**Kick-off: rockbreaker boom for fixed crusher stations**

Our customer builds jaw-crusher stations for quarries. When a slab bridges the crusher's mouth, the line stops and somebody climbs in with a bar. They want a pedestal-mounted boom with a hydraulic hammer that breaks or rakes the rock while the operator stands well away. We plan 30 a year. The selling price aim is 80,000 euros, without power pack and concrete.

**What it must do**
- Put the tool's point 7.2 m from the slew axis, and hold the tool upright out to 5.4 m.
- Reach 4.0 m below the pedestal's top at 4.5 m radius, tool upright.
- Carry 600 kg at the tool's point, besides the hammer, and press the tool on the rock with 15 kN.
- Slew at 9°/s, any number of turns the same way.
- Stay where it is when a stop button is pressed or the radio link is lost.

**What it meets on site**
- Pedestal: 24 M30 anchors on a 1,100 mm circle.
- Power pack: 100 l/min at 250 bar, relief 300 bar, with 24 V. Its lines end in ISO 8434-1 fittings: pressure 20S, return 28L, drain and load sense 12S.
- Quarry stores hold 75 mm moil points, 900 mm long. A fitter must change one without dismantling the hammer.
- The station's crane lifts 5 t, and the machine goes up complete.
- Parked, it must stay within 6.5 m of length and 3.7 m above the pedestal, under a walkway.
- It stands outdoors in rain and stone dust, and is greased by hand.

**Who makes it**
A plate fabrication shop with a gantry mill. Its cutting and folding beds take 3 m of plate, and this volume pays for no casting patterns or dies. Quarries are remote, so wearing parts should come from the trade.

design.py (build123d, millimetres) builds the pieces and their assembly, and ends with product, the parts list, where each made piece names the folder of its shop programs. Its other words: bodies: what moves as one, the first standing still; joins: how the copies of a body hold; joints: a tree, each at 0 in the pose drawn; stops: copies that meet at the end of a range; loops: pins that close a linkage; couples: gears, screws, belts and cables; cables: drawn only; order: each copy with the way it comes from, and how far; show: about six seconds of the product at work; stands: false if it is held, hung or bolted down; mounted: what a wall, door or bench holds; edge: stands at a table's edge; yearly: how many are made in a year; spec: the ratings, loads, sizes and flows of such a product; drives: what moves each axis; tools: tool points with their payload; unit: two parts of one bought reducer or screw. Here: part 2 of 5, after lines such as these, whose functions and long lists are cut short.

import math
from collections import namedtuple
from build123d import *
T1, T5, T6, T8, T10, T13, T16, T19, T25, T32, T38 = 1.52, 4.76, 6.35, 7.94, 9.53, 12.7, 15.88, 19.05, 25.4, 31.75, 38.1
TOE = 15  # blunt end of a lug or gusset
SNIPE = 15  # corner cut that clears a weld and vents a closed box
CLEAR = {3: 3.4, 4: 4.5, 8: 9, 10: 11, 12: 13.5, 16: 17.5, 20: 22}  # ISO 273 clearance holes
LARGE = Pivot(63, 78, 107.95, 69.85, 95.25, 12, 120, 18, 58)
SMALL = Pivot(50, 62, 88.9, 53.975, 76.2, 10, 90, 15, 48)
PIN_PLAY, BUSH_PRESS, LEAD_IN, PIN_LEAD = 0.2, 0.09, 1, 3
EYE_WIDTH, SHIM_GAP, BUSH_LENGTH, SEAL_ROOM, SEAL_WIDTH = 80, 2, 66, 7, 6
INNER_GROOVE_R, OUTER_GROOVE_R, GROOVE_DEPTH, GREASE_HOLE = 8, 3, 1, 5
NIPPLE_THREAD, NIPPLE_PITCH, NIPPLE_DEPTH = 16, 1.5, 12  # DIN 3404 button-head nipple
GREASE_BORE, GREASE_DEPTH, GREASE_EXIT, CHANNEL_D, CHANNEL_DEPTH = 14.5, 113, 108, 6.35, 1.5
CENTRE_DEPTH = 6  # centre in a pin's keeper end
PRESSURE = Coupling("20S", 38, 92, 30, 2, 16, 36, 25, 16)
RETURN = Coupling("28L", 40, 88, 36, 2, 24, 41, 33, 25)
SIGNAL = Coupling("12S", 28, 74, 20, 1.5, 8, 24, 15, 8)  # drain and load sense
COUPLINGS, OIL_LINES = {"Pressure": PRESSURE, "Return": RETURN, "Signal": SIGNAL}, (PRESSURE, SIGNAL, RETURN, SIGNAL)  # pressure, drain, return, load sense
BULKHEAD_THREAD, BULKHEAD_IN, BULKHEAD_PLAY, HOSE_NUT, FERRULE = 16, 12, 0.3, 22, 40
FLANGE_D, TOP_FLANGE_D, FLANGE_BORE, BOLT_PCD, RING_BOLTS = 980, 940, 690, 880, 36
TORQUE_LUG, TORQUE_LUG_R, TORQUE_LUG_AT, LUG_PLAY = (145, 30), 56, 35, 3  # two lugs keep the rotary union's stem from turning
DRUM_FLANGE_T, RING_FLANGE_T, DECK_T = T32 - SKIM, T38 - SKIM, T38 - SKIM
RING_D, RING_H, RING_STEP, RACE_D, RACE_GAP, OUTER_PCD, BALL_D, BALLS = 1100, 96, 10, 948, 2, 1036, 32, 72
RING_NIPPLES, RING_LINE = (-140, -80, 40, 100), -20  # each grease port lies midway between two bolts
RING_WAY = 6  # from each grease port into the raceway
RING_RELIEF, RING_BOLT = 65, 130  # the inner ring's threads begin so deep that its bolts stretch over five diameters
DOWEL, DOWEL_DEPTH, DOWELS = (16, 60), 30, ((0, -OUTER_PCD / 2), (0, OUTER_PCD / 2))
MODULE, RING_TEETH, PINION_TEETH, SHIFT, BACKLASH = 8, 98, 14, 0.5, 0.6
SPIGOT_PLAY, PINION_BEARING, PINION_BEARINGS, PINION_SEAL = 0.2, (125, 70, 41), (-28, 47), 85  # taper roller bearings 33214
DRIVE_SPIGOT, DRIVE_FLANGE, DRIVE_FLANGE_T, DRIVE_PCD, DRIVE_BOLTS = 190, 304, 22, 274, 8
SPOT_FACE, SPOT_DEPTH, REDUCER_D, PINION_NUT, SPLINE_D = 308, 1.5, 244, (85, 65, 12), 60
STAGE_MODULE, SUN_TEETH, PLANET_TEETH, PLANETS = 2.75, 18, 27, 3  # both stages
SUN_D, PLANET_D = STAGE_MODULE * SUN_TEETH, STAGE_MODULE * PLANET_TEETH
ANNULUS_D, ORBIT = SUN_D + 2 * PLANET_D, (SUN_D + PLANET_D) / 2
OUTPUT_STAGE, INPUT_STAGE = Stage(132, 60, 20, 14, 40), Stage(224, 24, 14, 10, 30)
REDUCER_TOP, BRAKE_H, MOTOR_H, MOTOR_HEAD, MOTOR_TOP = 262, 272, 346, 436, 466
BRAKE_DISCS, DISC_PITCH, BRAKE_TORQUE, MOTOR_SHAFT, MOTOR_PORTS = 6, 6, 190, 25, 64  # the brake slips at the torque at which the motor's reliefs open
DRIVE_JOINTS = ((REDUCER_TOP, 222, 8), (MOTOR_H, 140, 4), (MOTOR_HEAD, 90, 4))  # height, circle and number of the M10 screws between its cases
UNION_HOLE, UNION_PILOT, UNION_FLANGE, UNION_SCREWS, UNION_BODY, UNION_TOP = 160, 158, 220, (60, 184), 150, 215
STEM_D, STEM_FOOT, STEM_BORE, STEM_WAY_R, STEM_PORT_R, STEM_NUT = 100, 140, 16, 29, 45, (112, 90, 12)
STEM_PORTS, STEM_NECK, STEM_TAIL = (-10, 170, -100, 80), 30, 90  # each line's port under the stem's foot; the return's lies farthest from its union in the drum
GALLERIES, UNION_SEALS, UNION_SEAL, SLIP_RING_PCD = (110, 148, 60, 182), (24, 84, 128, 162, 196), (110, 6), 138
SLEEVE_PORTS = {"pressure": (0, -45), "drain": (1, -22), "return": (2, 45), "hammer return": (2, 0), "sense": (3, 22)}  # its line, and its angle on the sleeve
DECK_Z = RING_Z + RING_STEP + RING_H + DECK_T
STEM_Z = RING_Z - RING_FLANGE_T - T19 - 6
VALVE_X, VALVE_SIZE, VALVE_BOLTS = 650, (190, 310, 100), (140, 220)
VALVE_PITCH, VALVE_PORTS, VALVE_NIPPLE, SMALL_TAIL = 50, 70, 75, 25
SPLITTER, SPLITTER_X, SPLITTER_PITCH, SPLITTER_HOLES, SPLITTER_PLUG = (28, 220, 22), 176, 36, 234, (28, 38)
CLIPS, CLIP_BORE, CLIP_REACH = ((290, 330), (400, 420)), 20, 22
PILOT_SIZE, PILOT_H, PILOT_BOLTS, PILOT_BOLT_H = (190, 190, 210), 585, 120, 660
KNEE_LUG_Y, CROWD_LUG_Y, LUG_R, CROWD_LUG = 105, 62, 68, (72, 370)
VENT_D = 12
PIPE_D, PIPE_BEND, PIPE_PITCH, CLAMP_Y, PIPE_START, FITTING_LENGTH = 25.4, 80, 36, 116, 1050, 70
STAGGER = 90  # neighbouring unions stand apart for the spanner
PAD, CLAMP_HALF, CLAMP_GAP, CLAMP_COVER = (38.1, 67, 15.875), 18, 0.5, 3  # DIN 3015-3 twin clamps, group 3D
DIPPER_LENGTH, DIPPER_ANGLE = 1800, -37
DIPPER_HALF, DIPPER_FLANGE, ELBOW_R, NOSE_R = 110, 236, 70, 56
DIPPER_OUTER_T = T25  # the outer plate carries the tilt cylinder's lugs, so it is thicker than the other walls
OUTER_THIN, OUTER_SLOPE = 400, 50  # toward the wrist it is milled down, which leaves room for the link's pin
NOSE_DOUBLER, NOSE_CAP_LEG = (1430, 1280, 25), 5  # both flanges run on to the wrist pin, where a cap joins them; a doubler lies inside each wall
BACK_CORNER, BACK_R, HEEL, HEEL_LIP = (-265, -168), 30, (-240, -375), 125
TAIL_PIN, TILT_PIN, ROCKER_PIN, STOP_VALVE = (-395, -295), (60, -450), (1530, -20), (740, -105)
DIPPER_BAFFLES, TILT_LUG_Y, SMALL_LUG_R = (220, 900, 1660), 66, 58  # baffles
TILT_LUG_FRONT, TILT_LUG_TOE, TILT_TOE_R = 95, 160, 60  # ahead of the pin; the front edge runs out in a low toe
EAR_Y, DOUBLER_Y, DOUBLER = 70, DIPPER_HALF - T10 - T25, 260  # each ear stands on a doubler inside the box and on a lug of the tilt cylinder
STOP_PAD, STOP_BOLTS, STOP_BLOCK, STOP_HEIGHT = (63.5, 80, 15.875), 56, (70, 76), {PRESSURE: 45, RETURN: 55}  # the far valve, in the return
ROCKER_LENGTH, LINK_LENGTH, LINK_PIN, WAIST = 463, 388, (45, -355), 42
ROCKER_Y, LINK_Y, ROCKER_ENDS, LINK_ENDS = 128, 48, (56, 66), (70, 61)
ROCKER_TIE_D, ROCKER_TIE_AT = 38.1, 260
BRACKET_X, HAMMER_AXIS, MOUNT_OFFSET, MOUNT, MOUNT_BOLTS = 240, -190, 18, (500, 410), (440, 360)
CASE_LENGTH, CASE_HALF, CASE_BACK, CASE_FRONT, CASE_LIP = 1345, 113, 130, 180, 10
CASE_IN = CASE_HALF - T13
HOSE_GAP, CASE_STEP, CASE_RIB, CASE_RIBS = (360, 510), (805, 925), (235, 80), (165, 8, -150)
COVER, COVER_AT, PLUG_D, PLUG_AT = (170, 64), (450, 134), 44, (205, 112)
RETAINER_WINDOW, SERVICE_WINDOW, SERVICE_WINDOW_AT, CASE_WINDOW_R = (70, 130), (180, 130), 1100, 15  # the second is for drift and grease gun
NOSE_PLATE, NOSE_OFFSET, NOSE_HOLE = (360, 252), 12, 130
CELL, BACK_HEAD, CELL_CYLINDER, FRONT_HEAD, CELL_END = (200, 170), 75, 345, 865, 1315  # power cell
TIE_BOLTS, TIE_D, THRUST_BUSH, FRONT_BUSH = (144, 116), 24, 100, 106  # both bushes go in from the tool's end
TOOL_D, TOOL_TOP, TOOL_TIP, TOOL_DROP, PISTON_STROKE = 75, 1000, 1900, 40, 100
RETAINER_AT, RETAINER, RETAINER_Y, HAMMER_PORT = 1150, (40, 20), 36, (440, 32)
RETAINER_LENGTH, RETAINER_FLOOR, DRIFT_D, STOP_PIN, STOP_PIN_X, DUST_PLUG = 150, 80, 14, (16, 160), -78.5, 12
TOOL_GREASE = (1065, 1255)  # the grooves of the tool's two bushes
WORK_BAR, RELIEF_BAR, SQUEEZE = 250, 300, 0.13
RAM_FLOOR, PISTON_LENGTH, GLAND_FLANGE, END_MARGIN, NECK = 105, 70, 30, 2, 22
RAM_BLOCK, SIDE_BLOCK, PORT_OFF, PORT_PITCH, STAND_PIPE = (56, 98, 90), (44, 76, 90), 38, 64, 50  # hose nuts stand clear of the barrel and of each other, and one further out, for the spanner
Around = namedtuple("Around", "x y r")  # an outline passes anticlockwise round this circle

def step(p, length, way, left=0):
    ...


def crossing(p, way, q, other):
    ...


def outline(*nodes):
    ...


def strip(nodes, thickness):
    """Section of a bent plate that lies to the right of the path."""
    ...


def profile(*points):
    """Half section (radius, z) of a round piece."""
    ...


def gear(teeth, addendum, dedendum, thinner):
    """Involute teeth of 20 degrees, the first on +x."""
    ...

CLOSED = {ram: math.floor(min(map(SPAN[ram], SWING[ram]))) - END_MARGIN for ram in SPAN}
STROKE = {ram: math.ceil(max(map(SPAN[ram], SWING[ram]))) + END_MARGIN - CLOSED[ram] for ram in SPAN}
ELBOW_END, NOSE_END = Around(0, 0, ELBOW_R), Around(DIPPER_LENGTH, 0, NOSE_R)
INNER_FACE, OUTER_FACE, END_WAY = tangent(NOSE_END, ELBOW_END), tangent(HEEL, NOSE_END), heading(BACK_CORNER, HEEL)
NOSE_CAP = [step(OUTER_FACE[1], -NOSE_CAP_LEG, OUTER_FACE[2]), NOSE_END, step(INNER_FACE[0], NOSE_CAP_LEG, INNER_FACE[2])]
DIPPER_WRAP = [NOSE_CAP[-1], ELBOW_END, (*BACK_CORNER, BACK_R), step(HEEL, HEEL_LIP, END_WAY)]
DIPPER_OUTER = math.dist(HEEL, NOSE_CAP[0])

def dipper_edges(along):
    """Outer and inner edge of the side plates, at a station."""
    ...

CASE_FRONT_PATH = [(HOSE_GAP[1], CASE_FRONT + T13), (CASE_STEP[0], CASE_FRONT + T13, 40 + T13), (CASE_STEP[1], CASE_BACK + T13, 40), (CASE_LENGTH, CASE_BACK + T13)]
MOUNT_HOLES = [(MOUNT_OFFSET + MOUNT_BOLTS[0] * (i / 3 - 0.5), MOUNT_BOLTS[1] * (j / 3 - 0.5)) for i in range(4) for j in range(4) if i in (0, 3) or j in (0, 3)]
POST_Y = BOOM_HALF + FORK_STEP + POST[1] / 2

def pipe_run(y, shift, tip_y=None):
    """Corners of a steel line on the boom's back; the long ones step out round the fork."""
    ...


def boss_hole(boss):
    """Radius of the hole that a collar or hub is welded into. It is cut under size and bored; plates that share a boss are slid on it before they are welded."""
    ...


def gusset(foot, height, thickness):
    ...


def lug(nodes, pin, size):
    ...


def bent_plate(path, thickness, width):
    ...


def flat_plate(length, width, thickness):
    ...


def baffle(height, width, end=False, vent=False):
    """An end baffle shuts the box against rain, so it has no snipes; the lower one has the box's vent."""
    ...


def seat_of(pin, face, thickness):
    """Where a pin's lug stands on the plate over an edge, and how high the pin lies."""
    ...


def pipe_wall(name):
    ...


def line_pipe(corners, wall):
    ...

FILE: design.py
PIPES = {f"{side} {job} pipe": pipe_run(sign * (CLAMP_Y + out * PIPE_PITCH / 2), STAGGER * (out > 0), sign * (POST_Y + out * PIPE_PITCH / 2))
         for side, sign in (("Near", -1), ("Far", 1)) for job, out in (("hammer", -1), ("tilt", 1))}
PIPES |= {f"{side} dipper pipe": pipe_run(sign * PIPE_PITCH / 2, STAGGER * (sign > 0)) for side, sign in (("Near", -1), ("Far", 1))}


def make_boom_pipe(name):
    return line_pipe(PIPES[name], pipe_wall(name))


# ================================================================ dipper
def make_dipper_side():
    with BuildPart() as part:
        with BuildSketch():
            add(outline(HEEL, NOSE_END, ELBOW_END, (*BACK_CORNER, BACK_R)))
            Circle(boss_hole(LARGE.hub), mode=Mode.SUBTRACT)
            with Locations(ROCKER_PIN, (DIPPER_LENGTH, 0)):
                Circle(boss_hole(SMALL.hub), mode=Mode.SUBTRACT)
        extrude(amount=T10)
    return part.part


def make_nose_doubler():
    """It carries both linkage hubs, and runs out in a tongue."""
    full, tip, radius = NOSE_DOUBLER
    low, high = dipper_edges(full)
    with BuildPart() as part:
        with BuildSketch():
            add(outline((full, low), NOSE_END, (full, high), Around(tip, sum(dipper_edges(tip)) / 2, radius)))
            with Locations(ROCKER_PIN, (DIPPER_LENGTH, 0)):
                Circle(boss_hole(SMALL.hub), mode=Mode.SUBTRACT)
        extrude(amount=T19)
    return part.part


def make_nose_cap():
    """It shuts the box round the wrist hub, and has the box's vent."""
    with BuildPart() as part:
        add(bent_plate(NOSE_CAP, T5, DIPPER_FLANGE))
        with Locations(Plane.YZ.offset(DIPPER_LENGTH + NOSE_R + T5)):
            Hole(VENT_D / 2, 2 * T5)
    return part.part


def make_dipper_wrapper():
    return bent_plate(DIPPER_WRAP, T10, DIPPER_FLANGE)


def make_dipper_outer_plate():
    thin = DIPPER_OUTER - OUTER_THIN
    with BuildPart() as part:
        with BuildSketch(Plane.XZ):
            add(outline((0, 0), (DIPPER_OUTER, 0), (DIPPER_OUTER, T13), (thin, T13), (thin - OUTER_SLOPE, DIPPER_OUTER_T), (0, DIPPER_OUTER_T)))
        extrude(amount=DIPPER_FLANGE / 2, both=True)
    return part.part


def make_dipper_baffle(along):
    low, high = dipper_edges(along + T8)
    return baffle(high - low, 2 * (DIPPER_HALF - T10 - T19 * (along > NOSE_DOUBLER[0])))


def make_tail_ear():
    top, low = step(BACK_CORNER, 18, END_WAY, -T10), step(HEEL, HEEL_LIP - TOE, END_WAY, -T10)
    return lug([low, top, step(top, 0, END_WAY, -TOE), Around(*TAIL_PIN, LUG_R), step(low, 0, END_WAY, -TOE)], TAIL_PIN, LARGE)


def make_tail_doubler():
    """It fills the wrapper's corner behind an ear, and carries the ear's load into the elbow hub."""
    low = step(HEEL, -SNIPE, END_WAY)
    with BuildPart() as part:
        with BuildSketch():
            add(outline(low, (*step(low, DOUBLER, OUTER_FACE[2]), 10), ELBOW_END, (*BACK_CORNER, BACK_R)))
            Circle(boss_hole(LARGE.hub), mode=Mode.SUBTRACT)
        extrude(amount=T25)
    return part.part


def make_tilt_lug():
    """It runs back to the wrapper's lip, and backs the lower end of a tail ear."""
    way = OUTER_FACE[2]
    root = crossing(step(HEEL, 0, way, -DIPPER_OUTER_T), way, HEEL, END_WAY)
    seat = seat_of(TILT_PIN, OUTER_FACE, DIPPER_OUTER_T)[0]
    return lug([step(seat, TILT_LUG_TOE, way), step(root, SNIPE, way), step(root, SNIPE, END_WAY), step(HEEL, HEEL_LIP - TOE, END_WAY), Around(*TILT_PIN, SMALL_LUG_R),
                (*step(seat, TILT_LUG_FRONT, way, -TOE), TILT_TOE_R), step(seat, TILT_LUG_TOE, way, -TOE)], TILT_PIN, SMALL)


# ================================================================ linkage and hammer case
def dog_bone(length, radii, bosses):
    with BuildPart() as part:
        with BuildSketch():
            add(outline(Around(0, 0, radii[0]), (110, -WAIST, 150), (length - 110, -WAIST, 150), Around(length, 0, radii[1]), (length - 110, WAIST, 150), (110, WAIST, 150)))
            for x, boss in zip((0, length), bosses):
                with Locations((x, 0)):
                    Circle(boss_hole(boss), mode=Mode.SUBTRACT)
        extrude(amount=T19)
    return part.part


def make_rocker():
    return dog_bone(ROCKER_LENGTH, ROCKER_ENDS, (SMALL.collar, LARGE.collar))


def make_rocker_tie():
    with BuildPart() as part:
        Cylinder(ROCKER_TIE_D / 2, 2 * ROCKER_Y)
    return part.part


def make_link_plate():
    return dog_bone(LINK_LENGTH, LINK_ENDS, (LARGE.hub, SMALL.hub))


def make_link_web():
    return flat_plate(LINK_LENGTH - 200, 2 * LINK_Y, T13)


def make_bracket_side():
    with BuildPart() as part:
        with BuildSketch():
            add(outline((BRACKET_X, -385), (BRACKET_X, 15), (125, 55, 200), Around(0, 0, SMALL_LUG_R + 2), (-25, -200, 400), Around(*LINK_PIN, SMALL_LUG_R + 2)))
            with Locations((0, 0), LINK_PIN):
                Circle(boss_hole(SMALL.collar), mode=Mode.SUBTRACT)
        extrude(amount=T19)
    return part.part


def make_bracket_rib():
    return gusset(50, 140, T13)


def mount_plate(opening):
    with BuildPart() as part:
        with BuildSketch():
            with Locations((MOUNT_OFFSET, 0)):
                RectangleRounded(*MOUNT, 25)
            with Locations(*MOUNT_HOLES):
                Circle(CLEAR[20] / 2, mode=Mode.SUBTRACT)
            if opening:
                with Locations(((CASE_FRONT - CASE_BACK) / 2, 0)):
                    RectangleRounded(CASE_FRONT + CASE_BACK, 2 * CASE_IN, 6, mode=Mode.SUBTRACT)
        extrude(amount=T25)
    return part.part


def make_bracket_plate():
    return mount_plate(False)


def make_case_flange():
    return mount_plate(True)


def make_case_side():
    back, front, nose = -CASE_BACK - T13 - CASE_LIP, CASE_FRONT + T13 + CASE_LIP, CASE_BACK + T13 + CASE_LIP
    with BuildPart() as part:
        with BuildSketch():
            add(outline((0, back - 20), (CASE_RIB[0], back - 20, 20), (CASE_RIB[0] + 30, back, 20), (CASE_LENGTH, back), (CASE_LENGTH, nose + 12), (1215, nose + 12, 20), (1190, nose, 20),
                        (CASE_STEP[1] + 15, nose, 60), (CASE_STEP[0] + 10, front + 12, 60), (450, front + 12, 20), (430, front, 20), (0, front)))
            with Locations(COVER_AT):
                SlotOverall(*COVER, mode=Mode.SUBTRACT)
            with Locations(PLUG_AT, (RETAINER_AT, STOP_PIN_X)):
                Circle(PLUG_D / 2, mode=Mode.SUBTRACT)
        extrude(amount=T13)
    return part.part


def make_case_back():
    with BuildPart() as part:
        with BuildSketch():
            Rectangle(CASE_LENGTH, 2 * CASE_IN, align=(Align.MIN, Align.CENTER))
            with Locations((RETAINER_AT, 0)):
                RectangleRounded(*RETAINER_WINDOW, CASE_WINDOW_R, mode=Mode.SUBTRACT)
        extrude(amount=T13)
    return part.part


def make_case_hood():
    return flat_plate(HOSE_GAP[0], 2 * CASE_IN, T13)


def make_case_front():
    with BuildPart() as part:
        with BuildSketch():
            add(strip(CASE_FRONT_PATH, T13))
        extrude(amount=CASE_IN, both=True)
        with BuildSketch(Plane.XZ), Locations((SERVICE_WINDOW_AT, 0)):
            RectangleRounded(*SERVICE_WINDOW, CASE_WINDOW_R)
        extrude(amount=-CASE_FRONT, mode=Mode.SUBTRACT)
    return part.part


def make_case_rib():
    return gusset(CASE_RIB[1], CASE_RIB[0], T13)


def make_nose_plate():
    with BuildPart() as part:
        with BuildSketch():
            with Locations((NOSE_OFFSET, 0)):
                RectangleRounded(*NOSE_PLATE, 20)
            Circle(NOSE_HOLE / 2, mode=Mode.SUBTRACT)
        extrude(amount=T38)
    return part.part


# ================================================================ pivots: all lie along z
def sleeve(outside, bore, length, lead=LEAD_IN):
    """Half section of a ring with all four edges broken."""
    r, s = outside / 2, bore / 2
    return profile((s + lead, 0), (r - lead, 0), (r, lead), (r, length - lead), (r - lead, length), (s + lead, length), (s, length - lead), (s, lead))


def make_collar(size, length):
    """Welded into its lug, and then faced at z = 0 and bored in line with its mate; the keeper bolt crosses it and the pin."""
    with BuildPart() as part:
        revolve(sleeve(size.collar, size.pin, length), Axis.Z)
        with BuildSketch(Plane.YZ), Locations((0, length - size.bolt_back)):
            Circle(CLEAR[size.bolt] / 2)
        extrude(amount=size.collar, both=True, mode=Mode.SUBTRACT)
    return part.part


def make_hub(size, length):
    """Welded through a box; a bush and a seal sit in each end. Like the collars, it is faced and line-bored after welding."""
    r, seat, bore, deep = size.hub / 2, size.bush / 2, size.hub_bore / 2, BUSH_LENGTH + SEAL_ROOM
    end = [(bore, deep), (seat, deep), (seat, LEAD_IN), (seat + LEAD_IN, 0), (r - LEAD_IN, 0), (r, LEAD_IN)]
    with BuildPart() as part:
        revolve(profile(*end, *((x, length - z) for x, z in end[::-1])), Axis.Z)
    return part.part


def make_link_eye():
    with BuildPart() as part:
        revolve(sleeve(LARGE.hub, LARGE.bush, EYE_WIDTH), Axis.Z)
        with Locations(Plane((LARGE.hub / 2, 0, EYE_WIDTH / 2), z_dir=(1, 0, 0))):
            Hole(NIPPLE_THREAD / 2, LARGE.hub / 2)
    return part.part


def make_bush(size):
    """Grooved inside and out, so that grease gets through however it is pressed in."""
    outside = size.bush + BUSH_PRESS
    with BuildPart() as part:
        revolve(sleeve(outside, size.pin, BUSH_LENGTH), Axis.Z)
        with Locations((0, 0, BUSH_LENGTH / 2)):
            Torus(size.pin / 2 + GROOVE_DEPTH - INNER_GROOVE_R, INNER_GROOVE_R, mode=Mode.SUBTRACT)
            Torus(outside / 2 - GROOVE_DEPTH + OUTER_GROOVE_R, OUTER_GROOVE_R, mode=Mode.SUBTRACT)
        with BuildSketch(Plane.YZ), Locations((0, BUSH_LENGTH / 2)):
            Circle(GREASE_HOLE / 2)
        extrude(amount=outside, mode=Mode.SUBTRACT)
    return part.part


def make_shim(size):
    with BuildPart() as part:
        with BuildSketch():
            Circle(size.collar / 2)
            Circle(size.pin / 2 + 0.25, mode=Mode.SUBTRACT)
        extrude(amount=T1)
    return part.part


def make_pin(size, length, greased):
    """The keeper end lies at z = length; a greased pin has its nipple at z = 0, and a channel to the grooves of both bushes."""
    r = (size.pin - PIN_PLAY) / 2
    with BuildPart() as part:
        revolve(profile((0, 0), (r - PIN_LEAD / 2, 0), (r, PIN_LEAD), (r, length - PIN_LEAD), (r - PIN_LEAD / 2, length), (0, length)), Axis.Z)
        revolve(profile((0, length - CENTRE_DEPTH), (CENTRE_DEPTH, length), (0, length)), Axis.Z, mode=Mode.SUBTRACT)
        with BuildSketch(Plane.YZ), Locations((0, length - size.bolt_back)):
            Circle(CLEAR[size.bolt] / 2)
        extrude(amount=size.pin, both=True, mode=Mode.SUBTRACT)
        if greased:
            with Locations(Plane.YX):
                CounterBoreHole(GREASE_BORE / 2, NIPPLE_THREAD / 2, NIPPLE_DEPTH, GREASE_DEPTH)
            with BuildSketch(Plane.YZ), Locations((0, GREASE_EXIT)):
                Circle(GREASE_HOLE / 2)
            extrude(amount=size.pin, mode=Mode.SUBTRACT)
            start, end, ball = min(greased, GREASE_EXIT), length - greased, CHANNEL_D / 2
            with Locations((r + ball - CHANNEL_DEPTH, 0, start)):
                Cylinder(ball, end - start, align=(Align.CENTER, Align.CENTER, Align.MIN), mode=Mode.SUBTRACT)
                with Locations((0, 0, 0), (0, 0, end - start)):
                    Sphere(ball, mode=Mode.SUBTRACT)
    return part.part


# ================================================================ bought: fasteners and fittings
UPRIGHT = (Align.CENTER, Align.CENTER, Align.MIN)
FLAT, OVER, ACROSS = Rot(90, 0, 0), Rot(180, 0, 0), Plane.YZ.location
HEXAGON = {8: (13, 5.3, 6.8), 10: (16, 6.4, 8.4), 12: (18, 7.5, 10.8), 16: (24, 10, 14.8), 20: (30, 12.5, 18)}  # across flats, head, nut


def radial(z, r, angle):
    return Pos(0, 0, z) * Rot(0, 0, angle) * Pos(r, 0, 0) * ACROSS


def turned(*points):
    with BuildPart() as part:
        revolve(profile(*points), Axis.Z)
    return part.part


def ring(outside, bore, low, high):
    return turned((bore / 2, low), (outside / 2, low), (outside / 2, high), (bore / 2, high))


def hexagon(flats, low, high):
    corner, bevel = flats / math.sqrt(3), flats * 0.06
    with BuildPart() as part:
        with BuildSketch(Plane.XY.offset(low)):
            RegularPolygon(corner, 6)
        extrude(amount=high - low)
        revolve(profile((0, low), (flats / 2 - 0.1, low), (corner + 0.1, low + bevel), (corner + 0.1, high - bevel), (flats / 2 - 0.1, high), (0, high)), Axis.Z, mode=Mode.INTERSECT)
    return part.part


def shank(d, length):
    return turned((0, -length), (d / 2 - 0.6, -length), (d / 2, 0.6 - length), (d / 2, 0), (0, 0))


def make_bolt(d, length):
    with BuildPart() as part:
        add(hexagon(HEXAGON[d][0], 0, HEXAGON[d][1]))
        add(shank(d, length))
    return part.part


def flanged_hexagon(high):
    """Head or nut of M20 with its washer flange."""
    with BuildPart() as part:
        add(hexagon(HEXAGON[20][0], 1, high))
        revolve(profile((0, 0), (21.5, 0), (21.5, 3), (14, 6), (0, 6)), Axis.Z)
    return part.part


def make_flange_bolt(length):
    with BuildPart() as part:
        add(flanged_hexagon(18.1))
        add(shank(20, length))
    return part.part


def make_flange_nut():
    with BuildPart() as part:
        add(flanged_hexagon(22))
        Hole(20 / 2)
    return part.part


def make_dowel():
    d, length = DOWEL
    return turned((0, 0), (0.4 * d, 0), (d / 2, 0.1 * d), (d / 2, length - 0.1 * d), (0.4 * d, length), (0, length))


def drilling(d, *points):
    """An oil or grease way from point to point; the plugs in the ends of its drillings are left out."""
    with BuildPart() as part:
        for a, b in zip(points, points[1:]):
            with Locations(Plane(a, z_dir=Vector(b) - Vector(a))):
                Cylinder(d / 2, math.dist(a, b), align=UPRIGHT)
        for corner in points[1:-1]:
            with Locations(corner):
                Sphere(d / 2 + 0.5, rotation=(20, 30, 0))
    return part.part


def make_cap_screw(d, length):
    head = {6: 10, 8: 13, 10: 16, 12: 18, 16: 24}[d]
    with BuildPart() as part:
        Cylinder(head / 2, d, align=UPRIGHT)
        add(shank(d, length))
        with BuildSketch(Plane.XY.offset(d)):
            RegularPolygon({6: 5, 8: 6, 10: 8, 12: 10, 16: 14}[d] / 2, 6, major_radius=False)
        extrude(amount=-0.55 * d, mode=Mode.SUBTRACT)
    return part.part


def make_pan_screw(d, length):
    head, high = {3: (5.6, 2.4), 4: (8, 3.1)}[d]
    return turned((0, -length), (d / 2 - 0.4, -length), (d / 2, 0.4 - length), (d / 2, 0), (head / 2, 0), (head / 2, 0.45 * high), (0.3 * head, high), (0, high))


def make_nut(d, insert=False):
    flats, _, high = HEXAGON[d]
    with BuildPart() as part:
        add(hexagon(flats, 0, high))
        if insert:
            revolve(profile((0, high), (0.47 * flats, high), (0.4 * flats, high + 0.3 * d), (0, high + 0.3 * d)), Axis.Z)
        Hole(d / 2)
    return part.part


def make_nipple(thread, flats):
    with BuildPart() as part:
        add(shank(thread, 7))
        add(hexagon(flats, 0, 5))
        revolve(profile((0, 5), (0.2 * thread, 5), (0.2 * thread, 8), (0.4 * thread, 9), (0.4 * thread, 11), (0.25 * thread, 13), (0, 13)), Axis.Z)
    return part.part


def hose_tail(d, length):
    """A union nut and the crimped ferrule of a hose of diameter d, from z = 0."""
    with BuildPart() as part:
        add(hexagon(d + 8, 0, 0.35 * length))
        Cylinder(d / 2 + 3, length, align=UPRIGHT)
    return part.part


def make_pipe_union(size, wall):
    """An SAE J1453 face-seal connector with the nut and ferrule of its hose; the pipe ends at z = 0, and is welded into its socket."""
    with BuildPart() as part:
        Cylinder(size.hose / 2 + 3, FITTING_LENGTH, align=UPRIGHT)
        add(hexagon(size.flats, 0, 12))
        add(hexagon(size.flats, 16, 16 + HOSE_NUT))
        Hole(PIPE_D / 2 - wall)
        add(ring(PIPE_D + 7, PIPE_D + 0.2, -16, 0))
    return part.part


def make_bulkhead(size):
    """From the inner end of its body, at z = 0; each end has a thread and a cone."""
    low, high, r, s, body = -BULKHEAD_THREAD, size.length - BULKHEAD_THREAD, size.thread / 2, size.bore / 2, (size.body - BULKHEAD_PLAY) / 2
    end = [(s, low + 9), (s + 2, low), (r - 1, low), (r, low + 1), (r, 0), (body - 1, 0), (body, 1)]
    return turned(*end, *((x, low + high - z) for x, z in end[::-1]))


def make_bulkhead_nut(size):
    """As sold with the union; it takes the power pack's line."""
    with BuildPart() as part:
        add(hexagon(size.flats, 0, HOSE_NUT))
        Hole(size.bore / 2 + 2)
        Cylinder(size.thread / 2, BULKHEAD_THREAD, align=UPRIGHT, mode=Mode.SUBTRACT)
    return part.part


def elbow_mouth(size):
    """Where the hose leaves an elbow, and the radius of the elbow's bend."""
    bend = size.bore + 12
    return Pos(0, bend + FERRULE, HOSE_NUT + 4 + bend) * Rot(-90, 0, 0), bend


def make_hose_elbow(size):
    """A 90 degree hose end: the swivel nut stands on z = 0, and the hose leaves toward +y."""
    mouth, bend = elbow_mouth(size)
    with BuildPart() as part:
        with BuildLine() as path:
            FilletPolyline((0, 0, BULKHEAD_THREAD + 1), (0, 0, mouth.position.Z), mouth.position, radius=bend)
        with BuildSketch(Plane.XY.offset(BULKHEAD_THREAD + 1)):
            Circle(size.bore / 2 + 2.5)
            Circle(size.bore / 2, mode=Mode.SUBTRACT)
        sweep(path=path.line)
        add(hexagon(size.flats, 0, HOSE_NUT))
        add(mouth * ring(size.hose + 6, size.bore + 2, 4 - FERRULE, 0))
        revolve(profile((0, 0), (size.thread / 2, 0), (size.thread / 2, BULKHEAD_THREAD), (size.bore / 2, BULKHEAD_THREAD), (size.bore / 2, HOSE_NUT), (0, HOSE_NUT)), Axis.Z, mode=Mode.SUBTRACT)
    return part.part


def make_hammer_adapter(size):
    with BuildPart() as part:
        add(shank(27, 16))
        add(hose_tail(size.hose, 85))
        with Locations((0, 0, 85)):
            CounterBoreHole(PRESSURE.bore / 2, size.dn / 2 + 0.5, 75)
    return part.part


def make_grease_fitting():
    with BuildPart() as part:
        add(shank(NIPPLE_THREAD, 10))
        add(hose_tail(12, SMALL_TAIL))
        Hole(2.5)
    return part.part


def make_cable_clip():
    """A rubber-lined P-clip; its screw stands at the origin."""
    with BuildPart() as part:
        with BuildSketch(Plane.XZ):
            add(outline((-8, 0), (CLIP_REACH, 0), (CLIP_REACH, 2), (-8, 2)))
            with Locations((CLIP_REACH, CLIP_BORE / 2 + 2.5)):
                Circle(CLIP_BORE / 2 + 2.4)
                Circle(CLIP_BORE / 2, mode=Mode.SUBTRACT)
        extrude(amount=8, both=True)
        Hole(8.4 / 2)
    return part.part


def make_clamp_cover():
    with BuildPart() as part:
        Box(30, PAD[1], CLAMP_COVER, align=UPRIGHT)
        Hole(8.6 / 2)
    return part.part


def make_clamp_half():
    with BuildPart() as part:
        Box(30, PAD[1], CLAMP_HALF, align=UPRIGHT)
        Hole(8.6 / 2)
        with BuildSketch(Plane.YZ), Locations((0, CLAMP_HALF + CLAMP_GAP)), GridLocations(PIPE_PITCH, 0, 2, 1):
            Circle(PIPE_D / 2)
        extrude(amount=30, both=True, mode=Mode.SUBTRACT)
    return part.part


def make_stop_valve(size):
    height = STOP_HEIGHT[size]
    with BuildPart() as part:
        Box(*STOP_BLOCK, height, align=UPRIGHT)
        with GridLocations(0, STOP_BOLTS, 1, 2):
            Hole(CLEAR[8] / 2)
        with Locations(*(Plane((side * STOP_BLOCK[0] / 2, 0, height / 2), z_dir=(side, 0, 0)) for side in (-1, 1))):
            add(hose_tail(size.hose, 55))
        add(hexagon(19, height, height + 14))
        with BuildSketch(Plane.YZ), Locations((0, height / 2)):
            Circle(size.bore / 2)
        extrude(amount=100, both=True, mode=Mode.SUBTRACT)
    return part.part


def lip(face, seat):
    """Free diameter of a seal's lip, which presses on the face."""
    return seat + (face - seat) / (1 - SQUEEZE)


def make_dust_seal(size):
    r, s = size.bush / 2, lip(size.pin - PIN_PLAY, size.bush) / 2
    return turned((s + 3, 0), (r, 0), (r, SEAL_WIDTH), (s + 2, SEAL_WIDTH), (s, SEAL_WIDTH - 1), (s, SEAL_WIDTH - 3))


def make_shaft_seal(shaft, seat, width):
    return ring(seat, lip(shaft, seat), 0, width)


# ================================================================ bought: slewing ring, origin under the inner ring
RACE_Z = (RING_H + RING_STEP) / 2
RING_PORTS = (*RING_NIPPLES, RING_LINE)


def make_inner_ring():
    with BuildPart() as part:
        with BuildSketch():
            Circle(RACE_D / 2 - RACE_GAP)
            add(gear(RING_TEETH, 1.25 + SHIFT, 1 - SHIFT, -BACKLASH / 2), mode=Mode.SUBTRACT)
        extrude(amount=RING_H)
        with Locations((0, 0, RACE_Z)):
            Torus(RACE_D / 2, BALL_D / 2 + 0.1, mode=Mode.SUBTRACT)
        with PolarLocations(BOLT_PCD / 2, RING_BOLTS, 180 / RING_BOLTS):
            Cylinder(20 / 2, RING_H, align=UPRIGHT, mode=Mode.SUBTRACT)
            Cylinder(CLEAR[20] / 2, RING_RELIEF, align=UPRIGHT, mode=Mode.SUBTRACT)
    return part.part


def make_outer_ring():
    with BuildPart() as part:
        add(ring(RING_D, RACE_D + 2 * RACE_GAP, RING_STEP, RING_STEP + RING_H))
        with Locations((0, 0, RACE_Z)):
            Torus(RACE_D / 2, BALL_D / 2 + 0.1, mode=Mode.SUBTRACT)
        with PolarLocations(OUTER_PCD / 2, RING_BOLTS, 180 / RING_BOLTS):
            Hole(CLEAR[20] / 2)
        with Locations(*((*at, RING_STEP + RING_H) for at in DOWELS)):
            Hole(DOWEL[0] / 2, DOWEL_DEPTH)
        with Locations(*(Plane((*step((0, 0), RING_D / 2, a), RACE_Z), z_dir=(*step((0, 0), 1, a), 0)) for a in RING_PORTS)):
            CounterBoreHole(RING_WAY / 2, NIPPLE_THREAD / 2, NIPPLE_DEPTH, (RING_D - RACE_D) / 2)
    return part.part


def make_ball_train():
    """The balls and the spacers between them."""
    with BuildPart() as part:
        add(ring(RACE_D + 12, RACE_D - 12, RACE_Z - 6, RACE_Z + 6))
        with Locations((0, 0, RACE_Z)), PolarLocations(RACE_D / 2, BALLS, 180 / BALLS):
            Sphere(BALL_D / 2, rotation=(0, 90, 0))
    return part.part


def make_race_seal():
    inside = RACE_D - 2 * RACE_GAP
    return ring(inside + 14, inside, RING_STEP - 6, lip(RING_STEP, RING_STEP - 6))


# ================================================================ bought: slew drive, origin on its seat
# Wheels are drawn at their pitch circles, and splines and the planets' needles are left out
CARRIER_D, SUN_R, PILOT_R = ANNULUS_D - 12, SUN_D / 2 - 0.5, 8
JOINT_FLANGE, JOINT_THREAD = 14, 20


def joint_screws(k, over=0):
    height, circle, count = DRIVE_JOINTS[k]
    return [Pos(*step((0, 0), circle / 2, 360 * (n + 0.5) / count), height + over) for n in range(count)]


def make_reducer_case():
    gears, seat, (low, high), width, spigot = ANNULUS_D / 2 + 0.5, PINION_BEARING[0] / 2, PINION_BEARINGS, PINION_BEARING[2], DRIVE_SPIGOT / 2
    with BuildPart() as part:
        revolve(profile((seat, low - 12), (spigot - 1, low - 12), (spigot, low - 11), (spigot, 0), (DRIVE_FLANGE / 2, 0), (DRIVE_FLANGE / 2, DRIVE_FLANGE_T), (spigot, DRIVE_FLANGE_T, 10), (spigot, 60, 20),
                        (REDUCER_D / 2, high + width), (REDUCER_D / 2, REDUCER_TOP), (gears, REDUCER_TOP), (gears, high + width + 16), (seat + 15, high + width), (seat, high + width), (seat, high), (seat - 6, high),
                        (seat - 6, low + width), (seat, low + width)), Axis.Z)
        with PolarLocations(DRIVE_PCD / 2, DRIVE_BOLTS, 180 / DRIVE_BOLTS):
            Hole(CLEAR[16] / 2 + 0.25)
        with Locations(*joint_screws(0)):
            Hole(10 / 2, JOINT_THREAD)
    return part.part

def make_pinion_bearing():
    return ring(*PINION_BEARING[:2], 0, PINION_BEARING[2] - 0.1)


def make_slew_pinion():
    """It goes into the case from below, with its seal and lower bearing."""
    low, shoulder, journal, neck = RING_STEP + DECK_T - SPOT_DEPTH, PINION_SEAL / 2, PINION_BEARING[1] / 2 - 0.02, PINION_BEARINGS[1] + PINION_BEARING[2] - 1
    spline, top = neck + PINION_NUT[2] + 2, OUTPUT_STAGE.level - 0.5
    with BuildPart() as part:
        with BuildSketch(Plane.XY.offset(-low)):
            add(gear(PINION_TEETH, 1 + SHIFT, 1.25 - SHIFT, BACKLASH / 2))
        extrude(amount=12 - RING_H)
        revolve(profile((0, -low), (shoulder, -low), (shoulder, PINION_BEARINGS[0]), (journal, PINION_BEARINGS[0]), (journal, neck), (PINION_NUT[1] / 2, neck), (PINION_NUT[1] / 2, spline), (SPLINE_D / 2, spline),
                        (SPLINE_D / 2, top), (PILOT_R + 0.05, top), (PILOT_R + 0.05, top - 12), (0, top - 12)), Axis.Z)
    return part.part


def make_pinion_nut():
    """It preloads the two bearings; the drive's maker then stakes its rim into the spline"""
    return ring(*PINION_NUT[:2], 0, PINION_NUT[2])


def carrier(stage, bore):
    """Two cheeks on three posts. Each planet slides in from the side, and its pin stands in both cheeks."""
    low, high = stage.level - 0.5, stage.level + stage.width + 0.5
    with BuildPart() as part:
        add(ring(CARRIER_D, bore, low - stage.under, high + stage.over))
        with Locations((0, 0, low)):
            Cylinder(SUN_D / 2 + STAGE_MODULE + 2, stage.width + stage.over + 1, align=UPRIGHT, mode=Mode.SUBTRACT)
            with PolarLocations(0, PLANETS):
                Box(CARRIER_D, PLANET_D + 2 * STAGE_MODULE + 2, high - low, align=(Align.MIN, Align.CENTER, Align.MIN), mode=Mode.SUBTRACT)
        with Locations((0, 0, high + stage.over)), PolarLocations(ORBIT, PLANETS):
            Hole(stage.pin / 2)
    return part.part


def make_output_carrier():
    with BuildPart() as part:
        add(carrier(OUTPUT_STAGE, SPLINE_D))
        add(ring(SPLINE_D + 22, SPLINE_D, PINION_BEARINGS[1] + PINION_BEARING[2] + PINION_NUT[2] + 1, OUTPUT_STAGE.level - OUTPUT_STAGE.under))
    return part.part


def sun(stage, top, socket):
    """Its pilot runs in the shaft under it, and the shaft over it stands in its socket."""
    low = stage.level - 0.3
    return turned((0, low - 12), (PILOT_R, low - 12), (PILOT_R, low), (SUN_R, low), (SUN_R, top), (socket[0] / 2, top), (socket[0] / 2, top - socket[1]), (0, top - socket[1]))


def make_input_carrier():
    """With the output stage's sun."""
    with BuildPart() as part:
        add(carrier(INPUT_STAGE, SUN_D - 10))
        add(sun(OUTPUT_STAGE, INPUT_STAGE.level - 0.5, (2 * PILOT_R + 0.1, 12)))
    return part.part


def make_planet(stage):
    return ring(PLANET_D - 1, stage.pin + 0.1, 0, stage.width)


def make_planet_pin(stage):
    return ring(stage.pin, 6, -0.5 - stage.under, stage.width + 0.5 + stage.over)


def make_input_sun():
    """Its long hub carries the friction discs, and takes the motor's shaft."""
    return sun(INPUT_STAGE, MOTOR_H - 20, (MOTOR_SHAFT, 35))


def make_motor_shaft():
    """With the motor's rotor; it goes in from the head's end."""
    r, rotor = MOTOR_SHAFT / 2, MOTOR_HEAD - 40
    return turned((0, MOTOR_H - 55), (r, MOTOR_H - 55), (r, rotor), (34, rotor), (34, MOTOR_HEAD - 0.2), (0, MOTOR_HEAD - 0.2))


BRAKE_PORT, MOTOR_DRAIN, SHUTTLE_PORT = radial(BRAKE_H + 40, 78, -10), radial(MOTOR_H + 45, 54, 15), Pos(53, -35, MOTOR_TOP - 15) * ACROSS


def make_brake_case():
    spigot, rim = ANNULUS_D / 2 + 0.5, REDUCER_TOP + JOINT_FLANGE
    with BuildPart() as part:
        revolve(profile((SUN_R + 0.05, REDUCER_TOP - 3), (spigot, REDUCER_TOP - 3), (spigot, REDUCER_TOP), (REDUCER_D / 2, REDUCER_TOP), (REDUCER_D / 2, rim), (98, rim), (80, rim + 10),
                        (80, MOTOR_H), (60, MOTOR_H), (60, BRAKE_H), (SUN_R + 0.05, BRAKE_H)), Axis.Z)
        with Locations(*joint_screws(0)):
            Hole(CLEAR[10] / 2)
        with Locations(*joint_screws(1)):
            Hole(10 / 2, JOINT_THREAD)
        with Locations(BRAKE_PORT):
            add(hose_tail(12, SMALL_TAIL))
    return part.part


def make_brake_plate():
    return ring(120, 60, 0, DISC_PITCH / 2)


def make_brake_disc():
    return ring(110, 2 * SUN_R, DISC_PITCH / 2, DISC_PITCH)


def make_brake_piston():
    """With its six springs, which bear on the motor's flange."""
    low = BRAKE_H + BRAKE_DISCS * DISC_PITCH
    with BuildPart() as part:
        add(ring(120, 56, low, low + 18))
        with PolarLocations(44, 6):
            add(ring(20, 12, low + 18, MOTOR_H))
    return part.part


def make_slew_motor():
    bore, rim = MOTOR_SHAFT / 2 + 0.05, MOTOR_H + JOINT_FLANGE
    with BuildPart() as part:
        revolve(profile((bore, MOTOR_H), (80, MOTOR_H), (80, rim), (60, rim), (56, rim + 4), (56, MOTOR_HEAD), (34.5, MOTOR_HEAD), (34.5, MOTOR_HEAD - 40.2), (bore, MOTOR_HEAD - 40.2)), Axis.Z)
        with Locations(*joint_screws(1)):
            Hole(CLEAR[10] / 2)
        with Locations(*joint_screws(2)):
            Hole(10 / 2, JOINT_THREAD)
        add(MOTOR_DRAIN * hose_tail(12, SMALL_TAIL))
    return part.part


def make_motor_head():
    """It holds the cross-port reliefs, and the shuttle valve that frees the brake."""
    with BuildPart() as part:
        with BuildSketch(Plane.XY.offset(MOTOR_HEAD)):
            RectangleRounded(110, 110, 8)
        extrude(amount=MOTOR_TOP - MOTOR_HEAD)
        with Locations(*joint_screws(2, MOTOR_TOP - MOTOR_HEAD)):
            CounterBoreHole(CLEAR[10] / 2, 9, MOTOR_TOP - MOTOR_HEAD - JOINT_FLANGE)
        with Locations((0, 0, MOTOR_TOP)), GridLocations(0, MOTOR_PORTS, 1, 2):
            add(hose_tail(19, 30))
        add(SHUTTLE_PORT * hose_tail(12, SMALL_TAIL))
    return part.part


# ================================================================ bought: rotary union and valves, origin on the deck
def stem_port(k):
    """Under the stem's foot, pointing down."""
    return Pos(*step((0, 0), STEM_PORT_R, STEM_PORTS[k]), STEM_Z - DECK_Z) * Rot(0, 0, STEM_PORTS[k]) * OVER


def sleeve_seat(name):
    line, angle = SLEEVE_PORTS[name]
    return radial(GALLERIES[line], UNION_BODY / 2 + 9, angle)


def make_union_stem():
    """It goes into the sleeve from below, and hangs on its nut. Its foot and hose ends pass through the deck's hole."""
    low, r, (_, thread_d, nut) = STEM_Z - DECK_Z, STEM_D / 2 - 0.05, STEM_NUT
    slot = (TORQUE_LUG[1] + LUG_PLAY) / 2
    with BuildPart() as part:
        revolve(profile((STEM_BORE / 2, low), (STEM_FOOT / 2 - 3, low), (STEM_FOOT / 2, low + 3), (STEM_FOOT / 2, low + 70), (r + 8, low + 82), (r + 8, -10.2), (r, -10.2), (r, UNION_TOP - 4), (r - 1.5, UNION_TOP + 0.2),
                        (thread_d / 2, UNION_TOP + 0.2), (thread_d / 2, UNION_TOP + nut + 1), (19.95, UNION_TOP + nut + 1), (19.95, UNION_TOP + 70), (STEM_BORE / 2, UNION_TOP + 70)), Axis.Z)
        for angle in (TORQUE_LUG_AT, TORQUE_LUG_AT + 180):
            with BuildSketch(Plane(radial(low, TORQUE_LUG_R - LUG_PLAY / 2, angle))):
                add(outline((-slot - 4, 0), (slot + 4, 0), (slot, 5), (slot, 40), (-slot, 40), (-slot, 5)))
            extrude(amount=STEM_FOOT / 2, mode=Mode.SUBTRACT)
        for k, (size, angle, height) in enumerate(zip(OIL_LINES, STEM_PORTS, GALLERIES)):
            with Locations(stem_port(k)):
                Cylinder(size.thread / 2, STEM_NECK, align=UPRIGHT)
                add(hexagon(size.flats, STEM_NECK, STEM_NECK + HOSE_NUT))
                add(ring(size.hose + 6, 0, STEM_NECK + HOSE_NUT, STEM_TAIL))
            way = ((STEM_PORT_R, low - STEM_TAIL), (STEM_PORT_R, low + 20), (STEM_WAY_R, low + 70), (STEM_WAY_R, height), (r + 1, height))
            add(drilling(size.bore, *((*step((0, 0), at, angle), z) for at, z in way)), mode=Mode.SUBTRACT)
    return part.part


def make_union_nut():
    return ring(*STEM_NUT[:2], UNION_TOP + 0.2, UNION_TOP + STEM_NUT[2])


def make_union_sleeve():
    """The return gallery has two ports: the valve bank's, and the hammer's own."""
    r, body, pilot = STEM_D / 2, UNION_BODY / 2, UNION_PILOT / 2
    with BuildPart() as part:
        revolve(profile((r, -10), (pilot - 1, -10), (pilot, -9), (pilot, 0), (UNION_FLANGE / 2, 0), (UNION_FLANGE / 2, 14), (body, 14), (body, UNION_TOP), (r, UNION_TOP)), Axis.Z)
        with GridLocations(*UNION_SCREWS, 2, 2):
            Hole(CLEAR[12] / 2)
        with Locations((0, 0, UNION_TOP)), PolarLocations(SLIP_RING_PCD / 2, 4, 45):
            Hole(4 / 2, 10)
        for name, (line, _) in SLEEVE_PORTS.items():
            size, seat = OIL_LINES[line], sleeve_seat(name)
            add(seat * ring(size.thread, 0, -14, BULKHEAD_THREAD))
            if size is SIGNAL:
                add(seat * hose_tail(12, SMALL_TAIL))
            add(seat * ring(size.bore, 0, r - body - 9, SMALL_TAIL), mode=Mode.SUBTRACT)
        for size, height in zip(OIL_LINES, GALLERIES):
            with Locations((0, 0, height)):
                Cylinder(r + 2 + size.bore / 2.5, size.bore + 2, mode=Mode.SUBTRACT)
        with Locations(*((0, 0, z + UNION_SEAL[1] / 2) for z in UNION_SEALS)):
            Cylinder(UNION_SEAL[0] / 2, UNION_SEAL[1] + 1, mode=Mode.SUBTRACT)
    return part.part


def make_slip_ring():
    with BuildPart() as part:
        revolve(profile(*((r, UNION_TOP + z) for r, z in ((58, 0), (UNION_BODY / 2, 0), (UNION_BODY / 2, 3), (62, 3), (62, 20), (40, 30), (40, 85), (0, 85), (0, 72), (20, 72), (20, 15), (58, 15)))), Axis.Z)
        with Locations((0, 0, UNION_TOP + 3)), PolarLocations(SLIP_RING_PCD / 2, 4, 45):
            Hole(CLEAR[4] / 2, 3)
    return part.part


SOLENOIDS = {1: range(1, 5), -1: range(1, 6)}  # the sections that have one at the rear, and at the front
BANK_PORTS = {name: Plane((x, side * VALVE_SIZE[1] / 2, 40), z_dir=(0, side, 0)).location for name, x, side in (("feed", 25, -1), ("pilot", -25, -1), ("sense", 0, 1))}
PILOT_PORTS = {**{name: Pos(x, 0, 5) * OVER for name, x in (("drain", 20), ("motor", 100))},
               **{name: Pos(PILOT_SIZE[0] - 70, y, 88) * ACROSS for name, y in (("feed", 20), ("pilot", -20))}}


def solenoid_plug(end, section):
    """The foot of a DIN 43650 plug."""
    return Pos(end * (VALVE_SIZE[0] / 2 + 40), (section - 2.5) * VALVE_PITCH, VALVE_SIZE[2] / 2 + 16)


def work_port(section, port):
    return Pos(port * VALVE_PORTS / 2, (section - 2.5) * VALVE_PITCH, VALVE_SIZE[2])


def make_valve_bank():
    """Inlet, slew, boom, dipper and tilt sections have two ports each. The hammer's only feeds it, and its second port is plugged."""
    length, width, height = VALVE_SIZE
    with BuildPart() as part:
        Box(length - 16, width, height - 12, align=UPRIGHT)
        with GridLocations(0, VALVE_PITCH, 1, 6):
            Box(length, VALVE_PITCH - 4, height, align=UPRIGHT)
        for section in range(6):
            for port in (-1, 1):
                with Locations(work_port(section, port)):
                    add(hexagon(27, 0, 10) if (section, port) == (5, 1) else hose_tail((RETURN if (section, port) == (0, 1) else PRESSURE).hose, VALVE_NIPPLE))
        for end, sections in SOLENOIDS.items():
            with Locations(*(solenoid_plug(end, section) for section in sections)):
                Box(28, 28, 34, align=UPRIGHT)
                with Locations((end * 14, 0, 20)):
                    Cylinder(7, 20, rotation=(0, 90, 0))
                with Locations((-end * 8, 0, -16)):
                    Cylinder(19, 66, rotation=(0, 90, 0))
        with Locations(*BANK_PORTS.values()):
            add(hose_tail(12, SMALL_TAIL))
        with GridLocations(*VALVE_BOLTS, 2, 2):
            Cylinder(12 / 2, 26, align=UPRIGHT, mode=Mode.SUBTRACT)
    return part.part


def make_splitter():
    """With its six angled M12 plugs: one for the cable from the control box, and one for each coil's lead."""
    reach, high = SPLITTER_PLUG
    with BuildPart() as part:
        with BuildSketch():
            RectangleRounded(SPLITTER[0], SPLITTER_HOLES + 14, 5)
            with GridLocations(0, SPLITTER_HOLES, 1, 2):
                Circle(CLEAR[4] / 2, mode=Mode.SUBTRACT)
        extrude(amount=3)
        Box(*SPLITTER, align=UPRIGHT)
        with GridLocations(0, SPLITTER_PITCH, 1, 6):
            Cylinder(7.5, high + 8, align=UPRIGHT)
            with Locations((reach / 2, 0, high)):
                Cylinder(6, reach, rotation=(0, 90, 0))
    return part.part


def make_pilot_block():
    """Origin on the face that lies on the tie plate, 5 mm over the middle of its lower edge."""
    length, width, height = PILOT_SIZE
    with BuildPart() as part:
        with Locations((0, 0, height / 2)):
            Box(length - 70, width, height - 100, align=(Align.MIN, Align.CENTER, Align.MAX))
        with Locations((60, 0, 6)), GridLocations(0, 110, 1, 2):
            Cylinder(36, height / 2 + 6, align=(Align.CENTER, Align.CENTER, Align.MAX))  # filter bowl and accumulator
        with Locations(Plane((length - 70, 0, 35), z_dir=(1, 0, 0))), GridLocations(0, 110, 1, 2):
            Cylinder(22, 70, align=UPRIGHT)  # reducing valve and dump solenoid
        with Locations(*PILOT_PORTS.values()):
            add(hose_tail(12, SMALL_TAIL))
        with Locations(Plane.ZY), Locations((PILOT_BOLT_H - PILOT_H, 0)), GridLocations(0, PILOT_BOLTS, 1, 2):
            Hole(12 / 2, 26)
    return part.part


# ================================================================ bought: cylinders, along z from the barrel's pin; the ports lie toward +x
def eye(ram, size, neck, way):
    """Its grease nipple stands on the flank that faces away from boom and dipper."""
    with BuildPart() as part:
        Cylinder(size.eye, EYE_WIDTH, rotation=(90, 0, 0))
        with BuildSketch():
            Circle(min(neck, EYE_WIDTH - 4) / 2)
        extrude(amount=way * (size.eye + NECK))
        with Locations(Rot(0, -90 if ram.sideways else 90, 0)):
            Cylinder(4, size.eye + 9, align=UPRIGHT)
        Cylinder(size.bush / 2, 2 * EYE_WIDTH, rotation=(90, 0, 0), mode=Mode.SUBTRACT)
    return part.part


def gland_face(ram):
    return RAM_FLOOR + PISTON_LENGTH + STROKE[ram]


def make_barrel(ram):
    r, cap, ports = ram.tube / 2, ram.size.collar / 2 + 8, (RAM_FLOOR + 12, gland_face(ram) - 12)
    block = SIDE_BLOCK if ram.sideways else RAM_BLOCK
    with BuildPart() as part:
        add(eye(ram, ram.size, ram.tube, 1))
        revolve(profile((0, cap), (EYE_WIDTH / 2 - 1, cap), (r, RAM_FLOOR - 20), (r, ram.length - GLAND_FLANGE), (0, ram.length - GLAND_FLANGE)), Axis.Z)
        with Locations((r - 12, 0, ram.block_at)):  # counterbalance valves
            Box(block[0] + 12, *block[1:], align=(Align.MIN, Align.CENTER, Align.CENTER))
        for side in (-1, 1):
            with Locations(ram_port(ram, side)):
                add(hose_tail(22, 40))
                if side > 0 and not ram.sideways:
                    Cylinder(11, STAND_PIPE, align=(Align.CENTER, Align.CENTER, Align.MAX))
        if ram.line:  # the steel line to the gland's end lies on the flank
            bosses, line = (*ports, ram.block_at), drilling(18, *((r + 13, 0, z) for z in ports))
        else:  # or it leaves the valve block in a swan neck
            bosses, line = (ram.block_at + 70, ports[1]), drilling(18, *((r + x, 0, z) for x, z in ((33, ram.block_at), (33, ram.block_at + 130), (13, ram.block_at + 230), (13, ports[1]))))
        with Locations(Rot(0, 0, ram.line)):
            add(line)
            with Locations(*((r - 8, 0, z) for z in bosses)):
                Box(36, 30, 36, align=(Align.MIN, Align.CENTER, Align.CENTER))
        with Locations((0, 0, RAM_FLOOR)):
            Cylinder(ram.bore / 2, ram.length, align=UPRIGHT, mode=Mode.SUBTRACT)
    return part.part


def ram_port(ram, side):
    """Where a hose leaves the valve block."""
    if ram.sideways:
        return Plane((ram.tube / 2 + SIDE_BLOCK[0] / 2 + 2, side * SIDE_BLOCK[1] / 2, ram.block_at), z_dir=(0, side, 0))
    return Plane((ram.tube / 2 + PORT_OFF, side * PORT_PITCH / 2, ram.block_at - RAM_BLOCK[2] / 2 - STAND_PIPE * (side > 0)), z_dir=(0, 0, -1))


def make_gland(ram):
    s, b, r, top = ram.rod / 2 + 0.05, ram.bore / 2, ram.tube / 2 + 3, ram.length
    return turned((s, gland_face(ram)), (b, gland_face(ram)), (b, top - GLAND_FLANGE), (r, top - GLAND_FLANGE), (r, top - 4), (r - 4, top), (s + 7, top), (s + 7, top - 10), (s, top - 10),
                  (s, top - 30), (s + 7, top - 30), (s + 7, top - 40), (s, top - 40))


def make_rod_seal(ram):
    return make_shaft_seal(ram.rod, ram.rod + 14.1, 10)


def make_rod(ram):
    """Origin at its own pin."""
    tail = CLOSED[ram] - RAM_FLOOR
    with BuildPart() as part:
        add(eye(ram, ram.head, ram.rod + 4, -1))
        revolve(profile((0, -tail), (ram.rod / 2 - 8, -tail), (ram.rod / 2 - 8, PISTON_LENGTH - tail), (ram.rod / 2, PISTON_LENGTH - tail), (ram.rod / 2, -ram.head.eye - NECK), (0, -ram.head.eye - NECK)), Axis.Z)
    return part.part


def make_piston(ram):
    with BuildPart() as part:
        add(ring(ram.bore - 0.1, ram.rod - 16, 0, PISTON_LENGTH))
        with Locations((0, 0, 10), (0, 0, 30), (0, 0, 50)):
            add(ring(ram.bore, ram.bore - 10, 0, 10), mode=Mode.SUBTRACT)
    return part.part


def make_wear_ring(ram):
    return ring(ram.bore, ram.bore - 10, 0, 10)


def make_piston_seal(ram):
    return ring(lip(ram.bore, ram.bore - 10), ram.bore - 10, 0.8, 9.2)


# ================================================================ bought: the hammer's power cell, along z from the case's flange; its valve lies toward +x
PISTON_D, PISTON_TOP, PISTON_COLLAR, RUN = (70, 88, 75), 300, (530, 740), 0.1
VALVE_CASE, SPOOL_D, SPOOL_STEM, VALVE_SCREWS, CAP_THREAD = (60, 140, 200), 30, 20, (64, 170), 33
GAS_SEALS, OIL_SEALS = (365, 395), (795, 820)  # all four stay on the piston's plain lengths, from the top of its stroke to the tool's full drop
SEAL_HOLDER, HOLDER_FLANGE, GAS_BORE, HOLDER_RING = 104, (124, 10), 110, 3.5
HOLDER_RINGS = ((GAS_BORE, CELL_CYLINDER - 9), (SEAL_HOLDER, CELL_CYLINDER + 50))  # the O-rings round it: their bores and places
DIAPHRAGM_AT, COVER_SCREWS = 36.5, (134, 12)
VALVE_SEAT = ACROSS * Pos(0, 20)  # the middle of the valve case's foot, from the ports
ACCUMULATOR_AT, TIE_END, TIE_THREAD, SPOOL_STROKE = PISTON_COLLAR[1] + TOOL_DROP - 20, FRONT_HEAD + 85, 60, 20
# Pressure lies on the piston's lower shoulder and the accumulator all the time, and on the spool's stem, which holds the upper gallery open to return: the piston rises.
# At the top its collar uncovers the pilot gallery, the spool goes over and gives the upper gallery pressure: the piston strikes. Its waist then vents the pilot gallery.
UPPER_GALLERY, DRAIN_GALLERY, PILOT_GALLERY, OIL_WAY_X = PISTON_COLLAR[0] - PISTON_STROKE, 612, 648, (62, 70)
SPOOL_BORE, VALVE_GALLERIES = (-58, -22, 102), {"pressure": 21, "upper": 43, "return": 65}  # along the valve case, from its ports
VALVE_END = VALVE_SEAT.position.Z + VALVE_CASE[2] / 2
PILOT_WAY, CAP_LENGTH = SPOOL_BORE[2] - 3, VALVE_END - SPOOL_BORE[2]
GAS_VALVE, TOOL_NIPPLE = (Pos(CELL[0] / 2, 0, z) * ACROSS for z in (PLUG_AT[0], TOOL_GREASE[0]))


def cell_block(low, high, bore):
    with BuildPart() as part:
        with BuildSketch(Plane.XY.offset(low)) as sketch:
            Rectangle(*CELL)
            chamfer(sketch.vertices(), 8)
        extrude(amount=high - low)
        revolve(profile((0, bore[0][1]), *bore, (0, bore[-1][1])), Axis.Z, mode=Mode.SUBTRACT)
        with GridLocations(*TIE_BOLTS, 2, 2):
            Cylinder(TIE_D / 2, TIE_END + 5, align=UPRIGHT, mode=Mode.SUBTRACT)
    return part.part


def make_back_head():
    with BuildPart() as part:
        add(cell_block(BACK_HEAD, CELL_CYLINDER, [(GAS_BORE / 2, BACK_HEAD + 50), (GAS_BORE / 2, CELL_CYLINDER - 3), (GAS_BORE / 2 + 1, CELL_CYLINDER)]))  # nitrogen chamber
        with Locations(GAS_VALVE):
            CounterBoreHole(2.5, NIPPLE_THREAD / 2, NIPPLE_DEPTH, CELL[0] / 2)
    return part.part
